Hello,

We build clamping and pushing fixtures for small assembly machines, and we need a compact double-acting air cylinder with a single rod, 16 mm bore and 10 mm stroke (never less, and at most 1 mm more). We expect to use 20,000 a year. It is an everyday component at a middle price, not a precision instrument.

Space is tight. Please stay within 32 x 32 mm across and 36 mm long, rod included, when retracted. It should weigh less than 55 g. It bolts down by four holes on a 28 mm circle, either with M3 screws right through or with M4 screws into either end, and the heads of through screws must lie below the face. Tools screw onto the rod by an M4 male stud. Both air connections are M5 x 0.8, on one face, for ordinary push-in fittings with studs up to 4 mm long.

The supply is filtered air at 1 to 10 bar, usually 5, and the room is at 0 to 60 °C. Loads go up to 5 kg along the axis, in either direction, and speeds up to 500 mm/s. Our own guides take side loads and stop the tool from turning. Please tell us which loads and speeds may go together without an extra stop. The ends of the stroke locate the work, so they mustn't shift with the air pressure.

This version needs no position sensing. A later one will, so the body should already hold round 4 mm sensors, two on each of the three faces without air connections. Leave room for a small type label.

A small-parts machining shop will make it. Its taps need one and a half pitches of free hole beyond the tip. Assembly is by hand, with a bench press and simple tools.

Regards

**Design reasoning**

**What the air and the load ask for**

The bore fixes the push: 201 mm² at 10 bar gives 201 N, and at the usual 5 bar about 100 N. A 5 kg load weighs 49 N, half of that. The pull depends on the rod. The M4 thread inside it needs metal round it, and I want flats for a spanner. An 8 mm rod with flats 6 mm across leaves 1 mm outside the thread; a 6 mm rod would have only 1 mm before any flats were cut. So the rod is 8 mm, and the pull at 5 bar is 151 mm² x 0.5 MPa = 75 N. Lifting 5 kg by pulling then leaves about 18 N after some 8 N of seal friction. That works, but slowly.

The hard case is the end of the stroke. A 5 kg load at 500 mm/s carries 0.5 x 5 x 0.5² = 0.625 J. Rubber bumpers would soften the landing, but they compress more at 10 bar than at 1, and the ends locate the work. I therefore stop metal on metal and limit the energy to 0.0125 J. With a rigid load and mounting I estimate the blow at 1.7 kN, eight times the push, still to be tested. That figure sizes the stops.

**One block, closed at the back**

Two end caps on a tube, held by tie rods, would need more pieces and joints and still have to provide sensor grooves. I choose one 29 mm square body in aluminium 6063-T6. Cutting six keyhole grooves in each of 20,000 bodies makes no sense, so they come with the extruded section, which is sawn, machined and anodised. Each has a 4.3 mm bed behind a 3.4 mm mouth, which holds a 4 mm sensor. Between bed and barrel 2.4 mm of wall remains.

I could bore the body through and close the back with a disc, but the rear port wants the same corner. Its floor lies 8.6 mm from the axis and its drilling reaches 24.1 mm behind the front face, while the barrel ends at 23.7. A disc seat of 18 mm, like the one in front, would reach 9 mm from the axis and break into the port. So the barrel is bored blind, which saves a seal and leaves a rear wall of 3.3 mm.

The front must open. Screws round the cover have no room: the 18 mm seat leaves 1.75 mm to the mounting counterbores and 1.4 mm to the sensor grooves. A DIN 472 ring, 18 x 1, holds the cover instead and lies 1.5 mm under the face.

**Getting air in past a 0.6 mm floor**

From port face to barrel there is 6.5 mm. The ports have 3.9 mm of full thread, enough for a 4 mm stud with a chamfered end to seat on the face. A tap with one pitch of lead brings the tapping to 4.7 mm, and the room under its tip brings the drilling to 5.9. That leaves 0.6 mm. With the usual 1.5 pitches of lead, the same full thread would leave 0.2 mm. At 10 bar the floor sees about 0.75 x 1 x (2.1/0.6)² = 9 MPa.

A 1 mm hole leads from each port into the barrel, 1.5 mm behind the port's centre. The front one lies just behind the cover and the rear one at the barrel's floor, both beyond the travel of the piston seal. The rear hole runs on as a channel 0.3 mm deep into a recess, so air gets behind the whole piston at its stop.

**The mounting seat**

One 3.4 mm hole serves as M3 clearance and M4 core. The M4 thread eats into the seat of the through screw: a bare M3 head at 2 kN preload would press on 11.2 mm² with 179 MPa, above the 170 MPa that I allow as the least yield. With a 6 mm ISO 7092 washer it is 15.7 mm² and 127 MPa, so the washer is required. Head and washer lie 1 mm under the face. Each end has 6 mm of full M4 thread, 1.5 diameters. Blow and push together load each screw with 1,900 / 4 = 475 N, a quarter of the preload.

**Piston, rod and cover**

The piston is 4.8 mm long, turned from 6061-T6 and hard anodised. Its 12 mm rear boss lands outside a 10.5 mm recess, close to the barrel's wall, so the rear wall bends less. The contact is about 26 mm², so the blow presses with 65 MPa.

A screw from behind would need room for its head, and the body would grow. Instead the rod has a 5 mm spigot, pressed in with sealant. Its hollow end is flared into a countersink and stays 0.2 mm under the rear face. The rod is stainless steel 304, turned, ground to 7.93 mm and hard chromed.

The rod cover, also turned from 6061-T6 and hard anodised, guides the rod directly on both sides of its seal. A separate bush would have only 2.6 mm of length behind the seal groove, and add a piece. With the rod out, cover and piston together support it over less than 12 mm, so the outside guide is essential.

Bought parts are the snap ring, a double-acting piston seal, a U-cup for the rod, an O-ring for the cover (all three in nitrile rubber) and a polyester label over one long edge. There is no wiring. Valve, throttles and hoses belong to the machine.

**Putting it together**

The piston is pressed onto the rod and the spigot flared with an orbital punch at about 1 kN, the one tool that goes beyond a plain bench press. Assembly is to need only simple tools, so a plain conical punch must be tried on samples; it takes several times the force and may crush the hollow end. The piston seal goes on, and the pair enters the greased barrel through a sleeve that covers the ring groove. The cover follows with its two seals, with flush fillers in the rod's flats. It can be pushed back 0.35 mm, which lets the snap ring drop in; air then holds it forward. For service the ring comes out, and everything follows from the front.

**Check against the request**

- Stroke: met, 10.3 mm nominal and 10.03 to 10.5 at the limits.
- Size: met, 29 x 29 mm (29.1 over the label) and 32.5 mm long.
- Mass: met by estimate, 45 to 48 g; the body is about 12.6 cm³ x 2.7 = 34 g, the rod 9 g and the rest 5 g, under the 55 allowed.
- Mounting, rod thread, ports, sensor grooves and label: met, with four holes on 28 mm, 8 mm of full M4 thread in the rod, two M5 x 0.8 ports on one face (their short-lead tap is still to be proven), two grooves on each other face and a 22 x 12 mm label. The piston has no magnet yet.
- Free hole beyond the taps: met, 1.5 pitches in the ports (5.9 - 4.7 = 1.2 mm), 2.5 in the rod, and the mounting holes run through.
- 5 kg either way: the force is met at 5 bar; pulling up takes at least (49 + 8) / 15.1 = 3.8 bar, so the buyer must say whether 5 kg is to be lifted at less. Landing at up to 70 mm/s, with the energy kept to 0.0125 J for the weak spots below, isn't shown yet: fatigue at the rear floor's corner radius, which the air hole cuts through, has to be worked out, and both stops tested.
- 500 mm/s: the same energy allows it with up to 0.08 kg. Whether the 1 mm air holes pass enough air is to be tested. Between the two, 0.5 kg may land at 221, 1 kg at 157 and 2 kg at 111 mm/s. Anything above needs an outside stop.
- End positions steady under pressure: met at the rear, where metal meets solid metal: 136 N more pull at 10 bar than at 1 bends the wall, 3.1 mm at the recess, by under 136 x 8² / (16π x 195,000) = 0.001 mm. The front stop bears on the snap ring, whose give between 1 and 10 bar is to be tested.
- 1 to 10 bar and 0 to 60 °C: 10 bar is met on stress, with 9 MPa in the thinnest wall against 170. Smooth running at 1 bar, where the pull is only 15 N, is to be tested. The nitrile seals suit the temperature, being good for about -20 to 100 °C.
- Assembly with a bench press and simple tools: missed, as the flare takes an orbital punch.
- Price: not costed; quotes at 20,000 a year must show whether it is a middle price.

Three weak spots remain. The corner radius of the barrel's floor would have almost nothing in hand against fatigue at 0.025 J, by estimate, so I allow half of that, and the energy can't be raised. At the front stop the load pulls on the spigot's hollow end, 10.2 mm² of steel. At 0.025 J the blow would be 2.4 kN and mean 235 MPa there, above the roughly 205 MPa yield of annealed 304; at 0.0125 J it is 2.4 / √2 = 1.7 kN, which means 1,700 / 10.2 = 167 MPa. I estimate that the flare holds about 4 kN before it gives way, but it may stretch earlier. The snap ring makes that stop softer, but samples must prove it. A rod torn off could throw its tool, so release waits until samples have lasted at both stops. And the ports depend on their short-lead tap: the usual one would leave 3.5 mm of full thread, and a 4 mm stud could bind before it seals. The shop must prove that tap on sample ports before release.

One point is open, and the model that follows doesn't contain it yet:
- The plain flaring punch: holds up release too, as its flare must keep the rod on the piston. Its force, and whether the hollow end stands it, have to be worked out on samples; the samples for the stops are to be flared with it.

design.py (build123d, millimetres) builds the pieces and their assembly, and ends with product, the parts list, where each made piece names the folder of its shop programs. Its other words: bodies: what moves as one, the first standing still; joins: how the copies of a body hold; joints: a tree, each at 0 in the pose drawn; stops: copies that meet at the end of a range; order: each copy with the way it comes from, and how far; show: about six seconds of the product at work; set: formed after fitting; yearly: how many are made in a year; spec: the ratings, loads, sizes and flows of such a product; drives: what moves each axis; tools: tool points with their payload; tolerances: datums, sizes and fits that matter, by piece.

FILE: design.py
"""Compact double-acting air cylinder, 16 mm bore, 10 mm stroke, female rod end.

Each piece lies along its own z axis, with its front at z = 0 and the rest of it toward -z; only the O-ring and the piston seal have their middle there.
A size that ends in _AT is measured back from the body's front face, with the rod in.
"""
import math

from build123d import *


BORE = 16
STROKE = 10  # +1/0
TRAVEL = STROKE + 0.3  # from stop to stop as drawn, and 10.03 to 10.5 with the coats and the limits on its five lengths
TAN30 = math.tan(math.radians(30))

# Body: the extruded section
WIDTH = 29
LENGTH = 17 + STROKE
CORNER_CIRCLE = 38.5  # the four long edges are cut back to this
EDGE_R = 0.4
SLOT_FACES = (0, 180, 270)  # both sides and the underside; the port face is plain
SLOT_PITCH = 6.2  # two grooves a face
SLOT_BED = 4.3  # takes a 4 mm round cylinder sensor
SLOT_DEPTH = 4.5
SLOT_MOUTH = 3.4
SLOT_LIP = 0.8
SLOT_RAMP = 0.5
SLOT_R = 0.3

# Body: mounting holes, alike at both ends
BOTTOMING_LEAD = 1.5  # pitches of unfinished thread that the tap leaves
MOUNT_CIRCLE = 28
MOUNT_HOLE = 3.4  # ISO 273 medium for an ISO 4762 M3 screw on an ISO 7092 washer, and the core of the end threads
MOUNT_THREAD, MOUNT_PITCH = 4, 0.7  # M4; the counterbore's floor round it seats the M3 screw's washer
MOUNT_THREAD_DEPTH = 10.5  # full thread, from the end face
MOUNT_TAP_DEPTH = MOUNT_THREAD_DEPTH + BOTTOMING_LEAD * MOUNT_PITCH
COUNTERBORE = 6.5
COUNTERBORE_DEPTH = 4.5
COUNTERBORE_CHAMFER = 0.15

# Body: ports, M5 x 0.8 for air fittings
FRONT_PORT_AT = 8
REAR_PORT_AT = LENGTH - 5
PORTS_AT = (FRONT_PORT_AT, REAR_PORT_AT)
PORT_THREAD, PORT_PITCH = 5, 0.8
PORT_THREAD_DEPTH = 3.9  # full thread: a standard M5 push-in fitting, with its chamfered 4 mm stud, runs in free until it seats on the face
PORT_LEAD = 1  # pitches of unfinished thread: the ports take a short-lead tap
PORT_TAP_DEPTH = PORT_THREAD_DEPTH + PORT_LEAD * PORT_PITCH
PORT_DRILL = PORT_THREAD - PORT_PITCH
PORT_DEPTH = PORT_TAP_DEPTH + 1.5 * PORT_PITCH
PORT_MOUTH = 5.3
AIR_HOLE = 1
AIR_HOLE_OFFSET = 1.5  # behind its port's centre
AIR_HOLES_AT = tuple(at + AIR_HOLE_OFFSET for at in PORTS_AT)  # beyond the piston seal's travel

# Body: seat of the rod cover, with the groove of DIN 472 for an 18 mm bore
SEAT = 18
SEAT_CHAMFER = 0.3
SEAT_DEPTH = 3.6  # ends in a 30 degree cone that stops the cover and leads the seals in
CONE_LENGTH = (SEAT - BORE) / 2 / TAN30
RING_AT = 1.5
RING_GROOVE = 19
RING_GROOVE_WIDTH = 1.1

# Snap ring, DIN 472 18 x 1
RING_THICKNESS = 1
RING_BACK = 2.2  # width opposite the gap
RING_ECCENTRIC = 0.45
RING_LUG = 4.1  # the most that the standard allows
RING_EYE = 4.2
RING_HOLE = 2
RING_HOLE_CIRCLE = RING_GROOVE - 2 * RING_LUG + RING_EYE
RING_EYE_ANGLE = 35  # each side of a 4.4 gap, which closes to 2 to pass the seat
RING_ROLL = 12
RING_BLEND = 0.8

# Piston rod
ROD = 8
ROD_PLAY = 0.07  # as ground, h7 in the H7 guide; chrome and anodising leave 0.025 to 0.055
ROD_OUT = 5.5
ROD_THREAD, ROD_PITCH = 4, 0.7  # M4
ROD_THREAD_DEPTH = 8  # full thread
ROD_TAP_DEPTH = ROD_THREAD_DEPTH + 2.5 * ROD_PITCH  # with the tap's lead
ROD_DRILL = ROD_THREAD - ROD_PITCH
ROD_DRILL_DEPTH = 11.5
ROD_MOUTH = 4.3
DRILL_POINT = 140
TIP_TAPER, TIP_ANGLE = 1.5, 20  # the lead-in for the rod seal
TIP = ROD - ROD_PLAY - 2 * TIP_TAPER * math.tan(math.radians(TIP_ANGLE))
FLATS = 6  # for a 6 mm spanner
FLATS_LENGTH = 3  # then a 45 degree run-out
ROD_ROLL = -28
SPIGOT = 5
SPIGOT_PRESS = 0.025  # h6 in H7, 0.005 to 0.025 tight: it centres the piston and seals chamber from chamber
HOLLOW, HOLLOW_DEPTH = 3.5, 2  # the spigot ends in a tube, which an orbital punch flares with about 1 kN
HEAD_DEPTH = 1.5  # the flare, in a 60 degree countersink; it holds about 4 kN
HEAD_SINK = 0.2  # under the piston's rear face
FLARE = 2 * HEAD_DEPTH * TAN30  # by which the tube's end widens
HEAD = SPIGOT + FLARE
HEAD_SEAT = HEAD + 2 * HEAD_SINK * TAN30

# Rod cover
NOSE_AT = 0.7
NOSE = 9.4  # the room that DIN 472 asks for; closed into the seat, the ring's lugs leave 9.8
NOSE_R = 0.3
COVER_FACE_AT = RING_AT + RING_THICKNESS
COVER_END_AT = 8.6
COVER_LENGTH = COVER_END_AT - NOSE_AT
COVER_FLANGE = SEAT - 0.1  # h9 in H9, 0.06 to 0.15 of play when coated
COVER_PILOT = BORE - 0.08  # h7 in the H8 barrel, 0.04 to 0.085 of play when coated
COVER_END_PLAY = 0.35  # pushed back to the cone, it leaves the snap ring room to drop in; air holds it forward
COVER_CONE_AT = SEAT_DEPTH + (SEAT - COVER_FLANGE) / 2 / TAN30 - COVER_END_PLAY
COVER_PILOT_AT = COVER_CONE_AT + (COVER_FLANGE - COVER_PILOT) / 2 / TAN30
COVER_LEAD = 0.3
BREAK = 0.15  # small chamfers on turned edges
O_RING_BORE, O_RING_CORD = 14, 1
O_RING_AT = 5.8  # front wall of its groove
O_RING_GROOVE = BORE - 2 * 0.8 * O_RING_CORD  # squeezes the cord by a fifth
O_RING_GROOVE_WIDTH = 1.4
ROD_SEAL_AT = 3.5  # front wall of its groove
ROD_SEAL_GROOVE = 11
ROD_SEAL_GROOVE_WIDTH = 2.5
ROD_SEAL_HEIGHT = 2.1
LIP = 0.15  # each lip of the rod seal is drawn this far into what it presses on

# Piston
PISTON_AT = COVER_END_AT + TRAVEL
PISTON = BORE - 0.1  # h8 in the H8 barrel, 0.05 to 0.11 of play when coated and pressed on
PISTON_BOSS = 11  # in front: it lands on the rod cover, and leaves a ring of room under the air hole
PISTON_HEEL = 12  # the rear boss, whose rim lands on the rear wall
FRONT_BOSS, REAR_BOSS = 0.8, 0.5
LAND = 0.8
LAND_RELIEF = 0.4  # the rear land's chamfer, which clears the radius of the barrel's floor
PISTON_GROOVE = 11
PISTON_GROOVE_WIDTH = 1.9
PISTON_SEAL_SECTION = 2.9  # free, across the ring; the groove squeezes it by a seventh
PISTON_SEAL_WIDTH = 1.6
PISTON_SEAL_WAIST = 1.1
PISTON_LENGTH = FRONT_BOSS + 2 * LAND + PISTON_GROOVE_WIDTH + REAR_BOSS
SPIGOT_LEAD = 0.3
ROD_SHOULDER = ROD_OUT + PISTON_AT  # from the tip
ROD_LENGTH = ROD_SHOULDER + PISTON_LENGTH - HEAD_SINK
PISTON_SEAL_AT = PISTON_AT + FRONT_BOSS + LAND + PISTON_GROOVE_WIDTH / 2

# Body: the barrel is bored blind, and its rear wall takes the air and the piston's blow with no joint
FLOOR_AT = PISTON_AT + PISTON_LENGTH
FLOOR_R = 1
RECESS, RECESS_DEPTH = 10.5, 0.2  # in the floor: the piston lands round it, near the barrel's wall, and air gets behind the piston
AIR_HOLE_DEPTH = (WIDTH - RECESS) / 2 + 0.3  # from the port face; the rear hole runs on along the floor, as a channel into the recess

# Label
LABEL_AT = 3.5
LABEL_LENGTH = 22
LABEL_TOP, LABEL_SIDE = 7.2, 6  # from the side face, and down from the port face
LABEL_FILM = 0.08
LABEL_R = 1.4

MOUNT_HOLES = [(p.position.X, p.position.Y) for p in PolarLocations(MOUNT_CIRCLE / 2, 4, start_angle=45)]
FROM_FRONT = (Align.CENTER, Align.CENTER, Align.MAX)
FROM_CORNER = (Align.MIN, Align.MAX)


def body_outline():
    """The outside of the extruded section."""
    face, bed, mouth = WIDTH / 2, SLOT_BED / 2, SLOT_MOUTH / 2
    centre, lip = face - SLOT_DEPTH + bed, face - SLOT_LIP
    with BuildSketch() as slot:
        with BuildLine():
            flank = Polyline((centre, bed), (lip - SLOT_RAMP, bed), (lip, mouth), (face + 1, mouth), (face + 1, 0))
            mirror(flank, about=Plane.XZ)
            ThreePointArc((centre, bed), (centre - bed, 0), (centre, -bed))
        make_face()
    with BuildSketch() as outline:
        Rectangle(WIDTH, WIDTH)
        Circle(CORNER_CIRCLE / 2, mode=Mode.INTERSECT)
        fillet(outline.vertices(), EDGE_R)
        with Locations(*[Rot(0, 0, a) * Pos(0, side * SLOT_PITCH / 2) for a in SLOT_FACES for side in (-1, 1)]):
            add(slot.sketch, mode=Mode.SUBTRACT)
        fillet([v for v in outline.vertices() if max(abs(v.X), abs(v.Y)) > centre + 0.1 and min(abs(v.X), abs(v.Y)) < SLOT_PITCH], SLOT_R)
    return outline.sketch


def make_body():
    """Ports face +y."""
    with BuildPart() as body:
        extrude(body_outline(), amount=LENGTH, dir=(0, 0, -1))
        with BuildSketch(Plane.XZ) as bore:  # mouth, cover seat, cone, blind barrel and ring groove
            Polygon((0, 0), (SEAT / 2 + SEAT_CHAMFER, 0), (SEAT / 2, -SEAT_CHAMFER), (SEAT / 2, -SEAT_DEPTH),
                    (BORE / 2, -SEAT_DEPTH - CONE_LENGTH), (BORE / 2, -FLOOR_AT), (0, -FLOOR_AT), align=None)
            fillet(bore.vertices().sort_by_distance((BORE / 2, -FLOOR_AT, 0))[0], FLOOR_R)
            with Locations((0, -RING_AT)):
                Rectangle(RING_GROOVE / 2, RING_GROOVE_WIDTH, align=FROM_CORNER)
        revolve(axis=Axis.Z, mode=Mode.SUBTRACT)
        with Locations((0, 0, -FLOOR_AT)):
            Cylinder(RECESS / 2, RECESS_DEPTH, align=FROM_FRONT, mode=Mode.SUBTRACT)
        for end in (Plane.XY, Plane((0, 0, -LENGTH), x_dir=(1, 0, 0), z_dir=(0, 0, -1))):
            with Locations(end), Locations(*MOUNT_HOLES):
                Hole(MOUNT_HOLE / 2, LENGTH)
                CounterBoreHole(MOUNT_THREAD / 2, COUNTERBORE / 2, COUNTERBORE_DEPTH, MOUNT_TAP_DEPTH)
                CounterSinkHole(COUNTERBORE / 2, COUNTERBORE / 2 + COUNTERBORE_CHAMFER, COUNTERBORE_DEPTH, 90)
        port_face = Plane((0, WIDTH / 2, 0), x_dir=(1, 0, 0), z_dir=(0, 1, 0))
        with Locations(port_face), Locations(*[(0, at) for at in PORTS_AT]):
            CounterSinkHole(PORT_THREAD / 2, PORT_MOUTH / 2, PORT_TAP_DEPTH, 90)
            Hole(PORT_DRILL / 2, PORT_DEPTH)
        with Locations(port_face), Locations(*[(0, at) for at in AIR_HOLES_AT]):
            Hole(AIR_HOLE / 2, AIR_HOLE_DEPTH)
    return body.part


def spigot_allowance():
    """By how much the spigot's hollow end gets shorter when it is flared."""
    return HEAD_DEPTH * FLARE / (SPIGOT + SPIGOT_PRESS + HOLLOW)


def make_piston_rod(flared=True):
    """The tip is at z = 0. With flared=False the spigot's hollow end is still straight, as it leaves the machines."""
    r, spigot = (ROD - ROD_PLAY) / 2, (SPIGOT + SPIGOT_PRESS) / 2
    point = 1 / math.tan(math.radians(DRILL_POINT / 2))
    if flared:
        root = HEAD_DEPTH - ROD_LENGTH
        tail = [(spigot, root), (HEAD / 2, -ROD_LENGTH), ((HOLLOW + FLARE) / 2, -ROD_LENGTH), (HOLLOW / 2, root)]
    else:
        end = -ROD_LENGTH - spigot_allowance()
        tail = [(spigot, end + SPIGOT_LEAD), (spigot - SPIGOT_LEAD * TAN30, end), (HOLLOW / 2, end)]
    with BuildPart() as rod:
        with BuildSketch(Plane.XZ):
            Polygon((0, 0), (TIP / 2, 0), (r, -TIP_TAPER), (r, -ROD_SHOULDER), (spigot, -ROD_SHOULDER), *tail,
                    (HOLLOW / 2, HOLLOW_DEPTH - ROD_LENGTH), (0, HOLLOW_DEPTH + HOLLOW / 2 * point - ROD_LENGTH), align=None)
        revolve(axis=Axis.Z)
        CounterSinkHole(ROD_THREAD / 2, ROD_MOUTH / 2, ROD_TAP_DEPTH, 90)
        with BuildSketch(Plane.XZ):  # tap drill, with its point
            Polygon((0, 0), (ROD_DRILL / 2, 0), (ROD_DRILL / 2, -ROD_DRILL_DEPTH), (0, -ROD_DRILL_DEPTH - ROD_DRILL / 2 * point), align=None)
        revolve(axis=Axis.Z, mode=Mode.SUBTRACT)
        with BuildSketch(Plane.XZ):  # spanner flats
            Polygon((FLATS / 2, 0), (FLATS / 2, -FLATS_LENGTH), (ROD / 2, -FLATS_LENGTH - (ROD - FLATS) / 2), (ROD / 2, 0), align=None)
            mirror(about=Plane.YZ)
        extrude(amount=ROD / 2, both=True, mode=Mode.SUBTRACT)
    return rod.part


def make_piston():
    with BuildPart() as piston:
        Cylinder(PISTON_BOSS / 2, PISTON_LENGTH, align=FROM_FRONT)
        with Locations((0, 0, -FRONT_BOSS)):
            Cylinder(PISTON / 2, PISTON_GROOVE_WIDTH + 2 * LAND, align=FROM_FRONT)
        with Locations((0, 0, REAR_BOSS - PISTON_LENGTH)):
            Cylinder(PISTON_HEEL / 2, REAR_BOSS, align=FROM_FRONT)
        rear_edge, front_edge = piston.edges().filter_by(GeomType.CIRCLE).group_by(SortBy.RADIUS)[-1].sort_by(Axis.Z)
        chamfer(front_edge, BREAK)
        chamfer(rear_edge, LAND_RELIEF)
        with BuildSketch(Plane.XZ):  # seal groove
            with Locations((PISTON_GROOVE / 2, -FRONT_BOSS - LAND)):
                Rectangle(BORE / 2, PISTON_GROOVE_WIDTH, align=FROM_CORNER)
        revolve(axis=Axis.Z, mode=Mode.SUBTRACT)
        CounterSinkHole(SPIGOT / 2, SPIGOT / 2 + SPIGOT_LEAD, PISTON_LENGTH, 90)
        with Locations(Plane((0, 0, -PISTON_LENGTH), z_dir=(0, 0, -1))):
            CounterSinkHole(SPIGOT / 2, HEAD_SEAT / 2, PISTON_LENGTH, 60)
    return piston.part


def make_rod_cover():
    """The nose's face is at z = 0. Its bore guides the rod on both sides of the seal."""
    face, cone, pilot = NOSE_AT - COVER_FACE_AT, NOSE_AT - COVER_CONE_AT, NOSE_AT - COVER_PILOT_AT
    with BuildPart() as cover:
        with BuildSketch(Plane.XZ) as section:
            Polygon((ROD / 2 + BREAK, 0), (NOSE / 2 - BREAK, 0), (NOSE / 2, -BREAK), (NOSE / 2, face),
                    (COVER_FLANGE / 2 - BREAK, face), (COVER_FLANGE / 2, face - BREAK), (COVER_FLANGE / 2, cone), (COVER_PILOT / 2, pilot),
                    (COVER_PILOT / 2, COVER_LEAD - COVER_LENGTH), (COVER_PILOT / 2 - COVER_LEAD, -COVER_LENGTH),
                    (ROD / 2 + COVER_LEAD, -COVER_LENGTH), (ROD / 2, COVER_LEAD - COVER_LENGTH), (ROD / 2, -BREAK), align=None)
            fillet(section.vertices().sort_by_distance((NOSE / 2, face, 0))[0], NOSE_R)
            with Locations((O_RING_GROOVE / 2, NOSE_AT - O_RING_AT)):
                Rectangle(BORE / 2, O_RING_GROOVE_WIDTH, align=FROM_CORNER, mode=Mode.SUBTRACT)
            with Locations((0, NOSE_AT - ROD_SEAL_AT)):
                Rectangle(ROD_SEAL_GROOVE / 2, ROD_SEAL_GROOVE_WIDTH, align=FROM_CORNER, mode=Mode.SUBTRACT)
        revolve(axis=Axis.Z)
    return cover.part


def make_snap_ring():
    """Drawn sprung into its groove, with the gap toward +x."""
    with BuildPart() as ring:
        with BuildSketch() as flat:
            Circle(RING_GROOVE / 2)
            with Locations((RING_ECCENTRIC, 0)):
                Circle(RING_GROOVE / 2 - RING_BACK + RING_ECCENTRIC, mode=Mode.SUBTRACT)
            eyes = PolarLocations(RING_HOLE_CIRCLE / 2, 2, -RING_EYE_ANGLE, 4 * RING_EYE_ANGLE).local_locations
            gap = RING_GROOVE * math.tan(math.radians(RING_EYE_ANGLE))
            Polygon((0, 0), (RING_GROOVE, -gap), (RING_GROOVE, gap), align=None, mode=Mode.SUBTRACT)
            with Locations(*eyes):
                Circle(RING_EYE / 2)
            fillet(flat.vertices().sort_by_distance((0, 0, 0))[:2], RING_BLEND)
            with Locations(*eyes):
                Circle(RING_HOLE / 2, mode=Mode.SUBTRACT)
            Circle(RING_GROOVE / 2, mode=Mode.INTERSECT)
        extrude(amount=-RING_THICKNESS)
    return ring.part


def make_o_ring():
    with BuildPart() as ring:
        Torus((O_RING_BORE + O_RING_CORD) / 2, O_RING_CORD / 2)
    return ring.part


def make_rod_seal():
    """A U-cup: the heel is at z = 0, and the lips open toward the pressure."""
    inner, outer, h = ROD / 2, ROD_SEAL_GROOVE / 2, ROD_SEAL_HEIGHT
    middle = (inner + outer) / 2
    with BuildPart() as seal:
        with BuildSketch(Plane.XZ) as section:
            Polygon((inner + LIP, 0), (outer - LIP, 0), (outer - LIP, -0.4 * h), (outer + LIP, -0.85 * h), (outer - 2 * LIP, -h), (middle, -0.45 * h),
                    (inner + 2 * LIP, -h), (inner - LIP, -0.85 * h), (inner + LIP, -0.4 * h), align=None)
            fillet(section.vertices().sort_by_distance((middle, -0.45 * h, 0))[0], LIP)
        revolve(axis=Axis.Z)
    return seal.part


def make_piston_seal():
    """Seals both ways: two round beads with a waist between them. Its middle plane is z = 0."""
    middle = (PISTON_GROOVE + BORE) / 4
    inner, outer = middle - PISTON_SEAL_SECTION / 2, middle + PISTON_SEAL_SECTION / 2
    with BuildPart() as seal:
        with BuildSketch(Plane.XZ):
            with Locations((inner + PISTON_SEAL_WIDTH / 2, 0), (outer - PISTON_SEAL_WIDTH / 2, 0)):
                Circle(PISTON_SEAL_WIDTH / 2)
            with Locations((middle, 0)):
                Rectangle(PISTON_SEAL_SECTION - PISTON_SEAL_WIDTH, PISTON_SEAL_WAIST)
        revolve(axis=Axis.Z)
    return seal.part


def make_label():
    """Drawn as it lies over the body's edge, about the body's axis."""
    with BuildPart() as label:
        with BuildSketch():
            for film, mode in ((LABEL_FILM, Mode.ADD), (0, Mode.SUBTRACT)):
                with BuildSketch(mode=mode) as skin:
                    Rectangle(WIDTH + 2 * film, WIDTH + 2 * film)
                    Circle(CORNER_CIRCLE / 2 + film, mode=Mode.INTERSECT)
                    fillet(skin.vertices(), EDGE_R + film)
            with Locations((WIDTH / 2 - LABEL_TOP, WIDTH / 2 - LABEL_SIDE)):
                Rectangle(WIDTH, WIDTH, align=Align.MIN, mode=Mode.INTERSECT)
        extrude(amount=-LABEL_LENGTH)
        fillet(label.edges().filter_by(lambda e: abs(e.length - LABEL_FILM) < 1e-3), LABEL_R)
    return label.part


def on_axis(at, roll=0):
    """A piece's place on the bore's axis, so far behind the front face."""
    return Location((0, at, WIDTH / 2), (90, 0, roll))


if __name__ == "__main__":
    assembly = Compound(children=[
        on_axis(0) * make_body(),  # Body-1
        on_axis(-ROD_OUT, ROD_ROLL) * make_piston_rod(),  # Piston rod-1
        on_axis(PISTON_AT) * make_piston(),  # Piston-1
        on_axis(PISTON_SEAL_AT) * make_piston_seal(),  # Piston seal-1
        on_axis(NOSE_AT) * make_rod_cover(),  # Rod cover-1
        on_axis(ROD_SEAL_AT) * make_rod_seal(),  # Rod seal-1
        on_axis(O_RING_AT + O_RING_GROOVE_WIDTH / 2) * make_o_ring(),  # Cover O-ring-1
        on_axis(RING_AT, RING_ROLL) * make_snap_ring(),  # Snap ring-1
        on_axis(LABEL_AT) * make_label(),  # Label-1
    ])

AXIS_Z = WIDTH / 2
ROOM_Z = AXIS_Z - (BORE + PISTON_BOSS) / 4
FRONT, REAR = [0, -1, 0], [0, 1, 0]
MAX_BAR = 10
PUSH = round(MAX_BAR / 10 * math.pi / 4 * BORE**2)  # 201 N; it pulls with 151 N
PAYLOAD, TOP_SPEED = 5, 500  # kg and mm/s: two limits that never hold together, as END_ENERGY binds them
MOVING_KG = 0.011
END_ENERGY = 0.0125
END_BLOW = 1700  # N at each stroke, when that energy meets rod, piston and rear wall, with a rigid load and mounting
LOAD_SPEEDS = [[kg, min(TOP_SPEED, int(1000 * math.sqrt(2 * END_ENERGY / (kg + MOVING_KG))))] for kg in (0.08, 0.5, 1, 2, PAYLOAD)]

product = {
    "name": "Compact double-acting air cylinder, 16 mm bore x 10 mm stroke",
    "yearly": 20000,
    "pieces": {
        "Body": {"folder": "body", "material": "aluminium 6063-T6", "finish": "anodised aluminium"},
        "Piston rod": {"folder": "piston_rod", "material": "stainless steel 304", "finish": "chrome", "set": True},
        "Piston": {"folder": "piston", "material": "aluminium 6061-T6", "finish": "hard anodised aluminium"},
        "Rod cover": {"folder": "rod_cover", "material": "aluminium 6061-T6", "finish": "#403d30 hard anodised aluminium"},
        # These two are sold as miniature packings; their sections are estimates, and the grooves follow the supplier's sheet
        "Piston seal": {"bought": "double-acting pneumatic piston seal 16 x 11 x 1.6, section 2.9, NBR 70, 10 bar", "material": "rubber NBR", "finish": "black rubber"},
        "Rod seal": {"bought": "pneumatic U-cup rod seal 8 x 11 x 2.1, NBR 70, 10 bar", "material": "rubber NBR", "finish": "black rubber"},
        "Cover O-ring": {"bought": f"ORING {O_RING_BORE}x{O_RING_CORD}", "material": "rubber NBR", "finish": "black rubber"},
        "Snap ring": {"bought": f"bore circlip DIN 472 {SEAT} x {RING_THICKNESS}, groove {RING_GROOVE} x {RING_GROOVE_WIDTH}", "material": "spring steel", "finish": "blackened spring steel"},
        "Label": {"bought": "self-adhesive polyester label 22 x 12, matt silver", "material": "PET", "finish": "#c4c4c2 plastic"},
    },
    "bodies": {"body": ["Body-1"], "rod": ["Piston rod-1", "Piston-1", "Piston seal-1"]},
    # The piston goes on wet with anaerobic sealant, and barrel, rod and seals are greased; neither is drawn
    "joins": [
        ["Piston rod-1", "Piston-1", "press"],
        ["Piston rod-1", "Piston-1", "stake"],
        ["Snap ring-1", "Body-1", "snap"],
        ["Label-1", "Body-1", "glue"],
    ],
    # Air drives the stroke. Nothing keys the rod, so it also turns freely, against the friction of its seals.
    "joints": [{"name": "rod", "type": "turn-slide", "on": "body", "moves": "rod", "at": [0, 0, AXIS_Z], "axis": FRONT, "range": [0, TRAVEL]}],
    # Metal on metal, with no bumpers: the throttles are set so that the load lands with END_ENERGY at most.
    "stops": [
        {"joint": "rod.slide", "at": 0, "between": ["Piston-1", "Body-1"]},
        {"joint": "rod.slide", "at": TRAVEL, "between": ["Piston-1", "Rod cover-1"]},
    ],
    # Air is the only supply: 1 to 10 bar from an outside 5/2 valve. The rear port extends the rod, the front port retracts it.
    # The rating is the push at 10 bar, before about 8 N of seal friction; the pull is only 151 N
    "drives": [{"joint": "rod.slide", "by": ["Body-1", "Piston-1"], "rated": PUSH, "peak": PUSH, "speed": TOP_SPEED, "brake": False}],
    "tools": [{"on": "Piston rod-1", "at": [0, -ROD_OUT, AXIS_Z], "payload_kg": PAYLOAD}],  # half of the push at 5 bar, at up to 70 mm/s; it acts along the rod only, with an outside guide taking any side load
    "order": [
        {"put": ["Body-1"]},
        {"group": "piston and rod", "steps": [
            {"put": ["Piston rod-1"]},
            {"put": ["Piston-1"], "from": REAR, "travel": 10},
            {"put": ["Piston seal-1"], "from": REAR, "travel": 10},
        ]},
        {"put": ["@piston and rod"], "from": FRONT, "travel": 30},
        {"group": "rod cover", "steps": [
            {"put": ["Rod cover-1"]},
            {"put": ["Rod seal-1"], "from": REAR, "travel": 10},
            {"put": ["Cover O-ring-1"], "from": REAR, "travel": 10},
        ]},
        {"put": ["@rod cover"], "from": FRONT, "travel": 20},
        {"put": ["Snap ring-1"], "from": FRONT, "travel": 12},
        {"put": ["Label-1"], "from": [1, 0, 1], "travel": 10},
    ],
    "show": [
        {"move": {"rod.slide": TRAVEL}, "seconds": 1.5},
        {"move": {"rod.slide": 0}, "seconds": 1.5},
        {"move": {"rod.slide": TRAVEL}, "seconds": 0.9},
        {"move": {"rod.slide": 0}, "seconds": 0.9},
        {"move": {"rod.slide": TRAVEL}, "seconds": 0.6},
        {"move": {"rod.slide": 0}, "seconds": 0.6},
    ],
    # The coats add 0.015 to a diameter of the body, 0.025 to one of rod cover or piston, and 0.02 to the rod. The plays stated allow for them
    # on top of these limits; pieces that meet the limits after coating have 0.04 more play, which the seals also span.
    "tolerances": {
        "Body": {"general": "ISO 2768-mK", "datums": [[0, (WIDTH + SEAT) / 4, 0], [BORE / 2, 0, -COVER_END_AT], [0, WIDTH / 2, -LENGTH / 2]], "features": [
            {"at": [0, -BORE / 2, -LENGTH / 2], "size": "H8", "ra": 0.4},  # barrel
            {"at": [0, -SEAT / 2, -(RING_AT + RING_GROOVE_WIDTH + SEAT_DEPTH) / 2], "size": "H9", "position": 0.02},  # cover seat
            {"at": [0, -RING_GROOVE / 2, -RING_AT - RING_GROOVE_WIDTH / 2], "size": "H11"},  # ring groove
            {"at": [0, -(SEAT + RING_GROOVE) / 4, -RING_AT], "place": 0.05},  # its loaded wall, by a groove micrometer
            {"at": [0, -(RECESS + PISTON_HEEL) / 4, -FLOOR_AT], "place": 0.05},  # rear stop
        ]},
        "Rod cover": {"general": "ISO 2768-mK", "datums": [[(NOSE + COVER_FLANGE) / 4, 0, NOSE_AT - COVER_FACE_AT], [COVER_PILOT / 2, 0, 2 * COVER_LEAD - COVER_LENGTH]], "features": [
            {"at": [COVER_PILOT / 2, 0, 2 * COVER_LEAD - COVER_LENGTH], "size": "h7"},  # pilot, behind the O-ring
            {"at": [COVER_PILOT / 2, 0, NOSE_AT - (COVER_PILOT_AT + O_RING_AT) / 2], "size": "h7"},  # pilot, ahead of it
            {"at": [ROD / 2, 0, 2 * COVER_LEAD - COVER_LENGTH], "size": "H7", "position": 0.02, "ra": 0.8},  # guide, behind the seal
            {"at": [ROD / 2, 0, NOSE_AT - COVER_FACE_AT], "size": "H7", "position": 0.02, "ra": 0.8},  # guide, ahead of it
            {"at": [COVER_FLANGE / 2, 0, NOSE_AT - (COVER_FACE_AT + COVER_CONE_AT) / 2], "size": "h9", "position": 0.02},  # flange
            {"at": [NOSE / 2, 0, (NOSE_AT - COVER_FACE_AT) / 2], "size": "h11"},  # nose
            {"at": [ROD_SEAL_GROOVE / 2, 0, NOSE_AT - ROD_SEAL_AT - ROD_SEAL_GROOVE_WIDTH / 2], "size": "H9", "ra": 1.6},
            {"at": [O_RING_GROOVE / 2, 0, NOSE_AT - O_RING_AT - O_RING_GROOVE_WIDTH / 2], "size": "h9", "ra": 1.6},
            {"at": [PISTON_BOSS / 2, 0, -COVER_LENGTH], "place": 0.05},  # front stop
        ]},
        "Piston": {"general": "ISO 2768-mK", "datums": [[(HEAD_SEAT + PISTON_BOSS) / 4, 0, -PISTON_LENGTH], [SPIGOT / 2, 0, -PISTON_LENGTH / 2]], "features": [
            {"at": [SPIGOT / 2, 0, -PISTON_LENGTH / 2], "size": "H7"},  # hole
            {"at": [PISTON / 2, 0, -FRONT_BOSS - LAND / 2], "size": "h8", "position": 0.02, "ra": 0.8},  # front land
            {"at": [PISTON / 2, 0, REAR_BOSS + (LAND + LAND_RELIEF) / 2 - PISTON_LENGTH], "size": "h8", "position": 0.02, "ra": 0.8},  # rear land
            {"at": [PISTON_GROOVE / 2, 0, PISTON_AT - PISTON_SEAL_AT], "size": "h9", "ra": 1.6},
            {"at": [(ROD + PISTON_BOSS) / 4, 0, 0], "place": 0.05},  # front face
        ]},
        "Piston rod": {"general": "ISO 2768-mK", "datums": [[0, (ROD - ROD_PLAY) / 2, -ROD_LENGTH / 2]], "features": [
            {"at": [0, (ROD - ROD_PLAY) / 2, -ROD_LENGTH / 2], "size": "h7", "ra": 0.2},
            {"at": [0, (SPIGOT + SPIGOT_PRESS) / 2, -ROD_SHOULDER - PISTON_LENGTH / 3], "size": "h6", "position": 0.01},  # spigot
        ]},
    },
    "spec": {
        "size": [WIDTH, LENGTH + ROD_OUT, WIDTH],
        "grams": 45,  # an estimate: about 29 g, and 1.6 g for each mm of stroke
        "celsius": [0, 60],
        "end_stops": {"joules": END_ENERGY, "kg_and_most_mm_s": LOAD_SPEEDS},  # the load and speed chart; above it the machine needs a stop of its own
        "mates": [["Body-1", "M5"], ["Body-1", f"M{MOUNT_THREAD}"], ["Body-1", f"PCD {MOUNT_CIRCLE}"], ["Piston rod-1", "M4"]],
        "work": [{"drive": "rod.slide", "by": "fluid", "out": "rod.slide", "travel": STROKE, "newtons": 0.7 * PUSH, "rated": PUSH}],
        "loads": [{"in": "Body-1", "bar": MAX_BAR}, {"joint": "rod.slide", "newtons": PUSH},
                  {"on": "Piston rod-1", "newtons": END_BLOW, "way": REAR, "at": [0, -ROD_OUT, AXIS_Z]}],
        "flows": [  # each port fills and empties its own closed chamber; "out" is that chamber's far side, with the piston at that end
            {"of": "air", "bar": MAX_BAR, "in": [0, REAR_PORT_AT, WIDTH - 1], "out": [0, FLOOR_AT - REAR_BOSS / 2, ROOM_Z], "open": {"rod.slide": 0}},
            {"of": "air", "bar": MAX_BAR, "in": [0, FRONT_PORT_AT, WIDTH - 1], "out": [0, COVER_END_AT + FRONT_BOSS / 2, ROOM_Z], "open": {"rod.slide": TRAVEL}},
        ],
    },
}
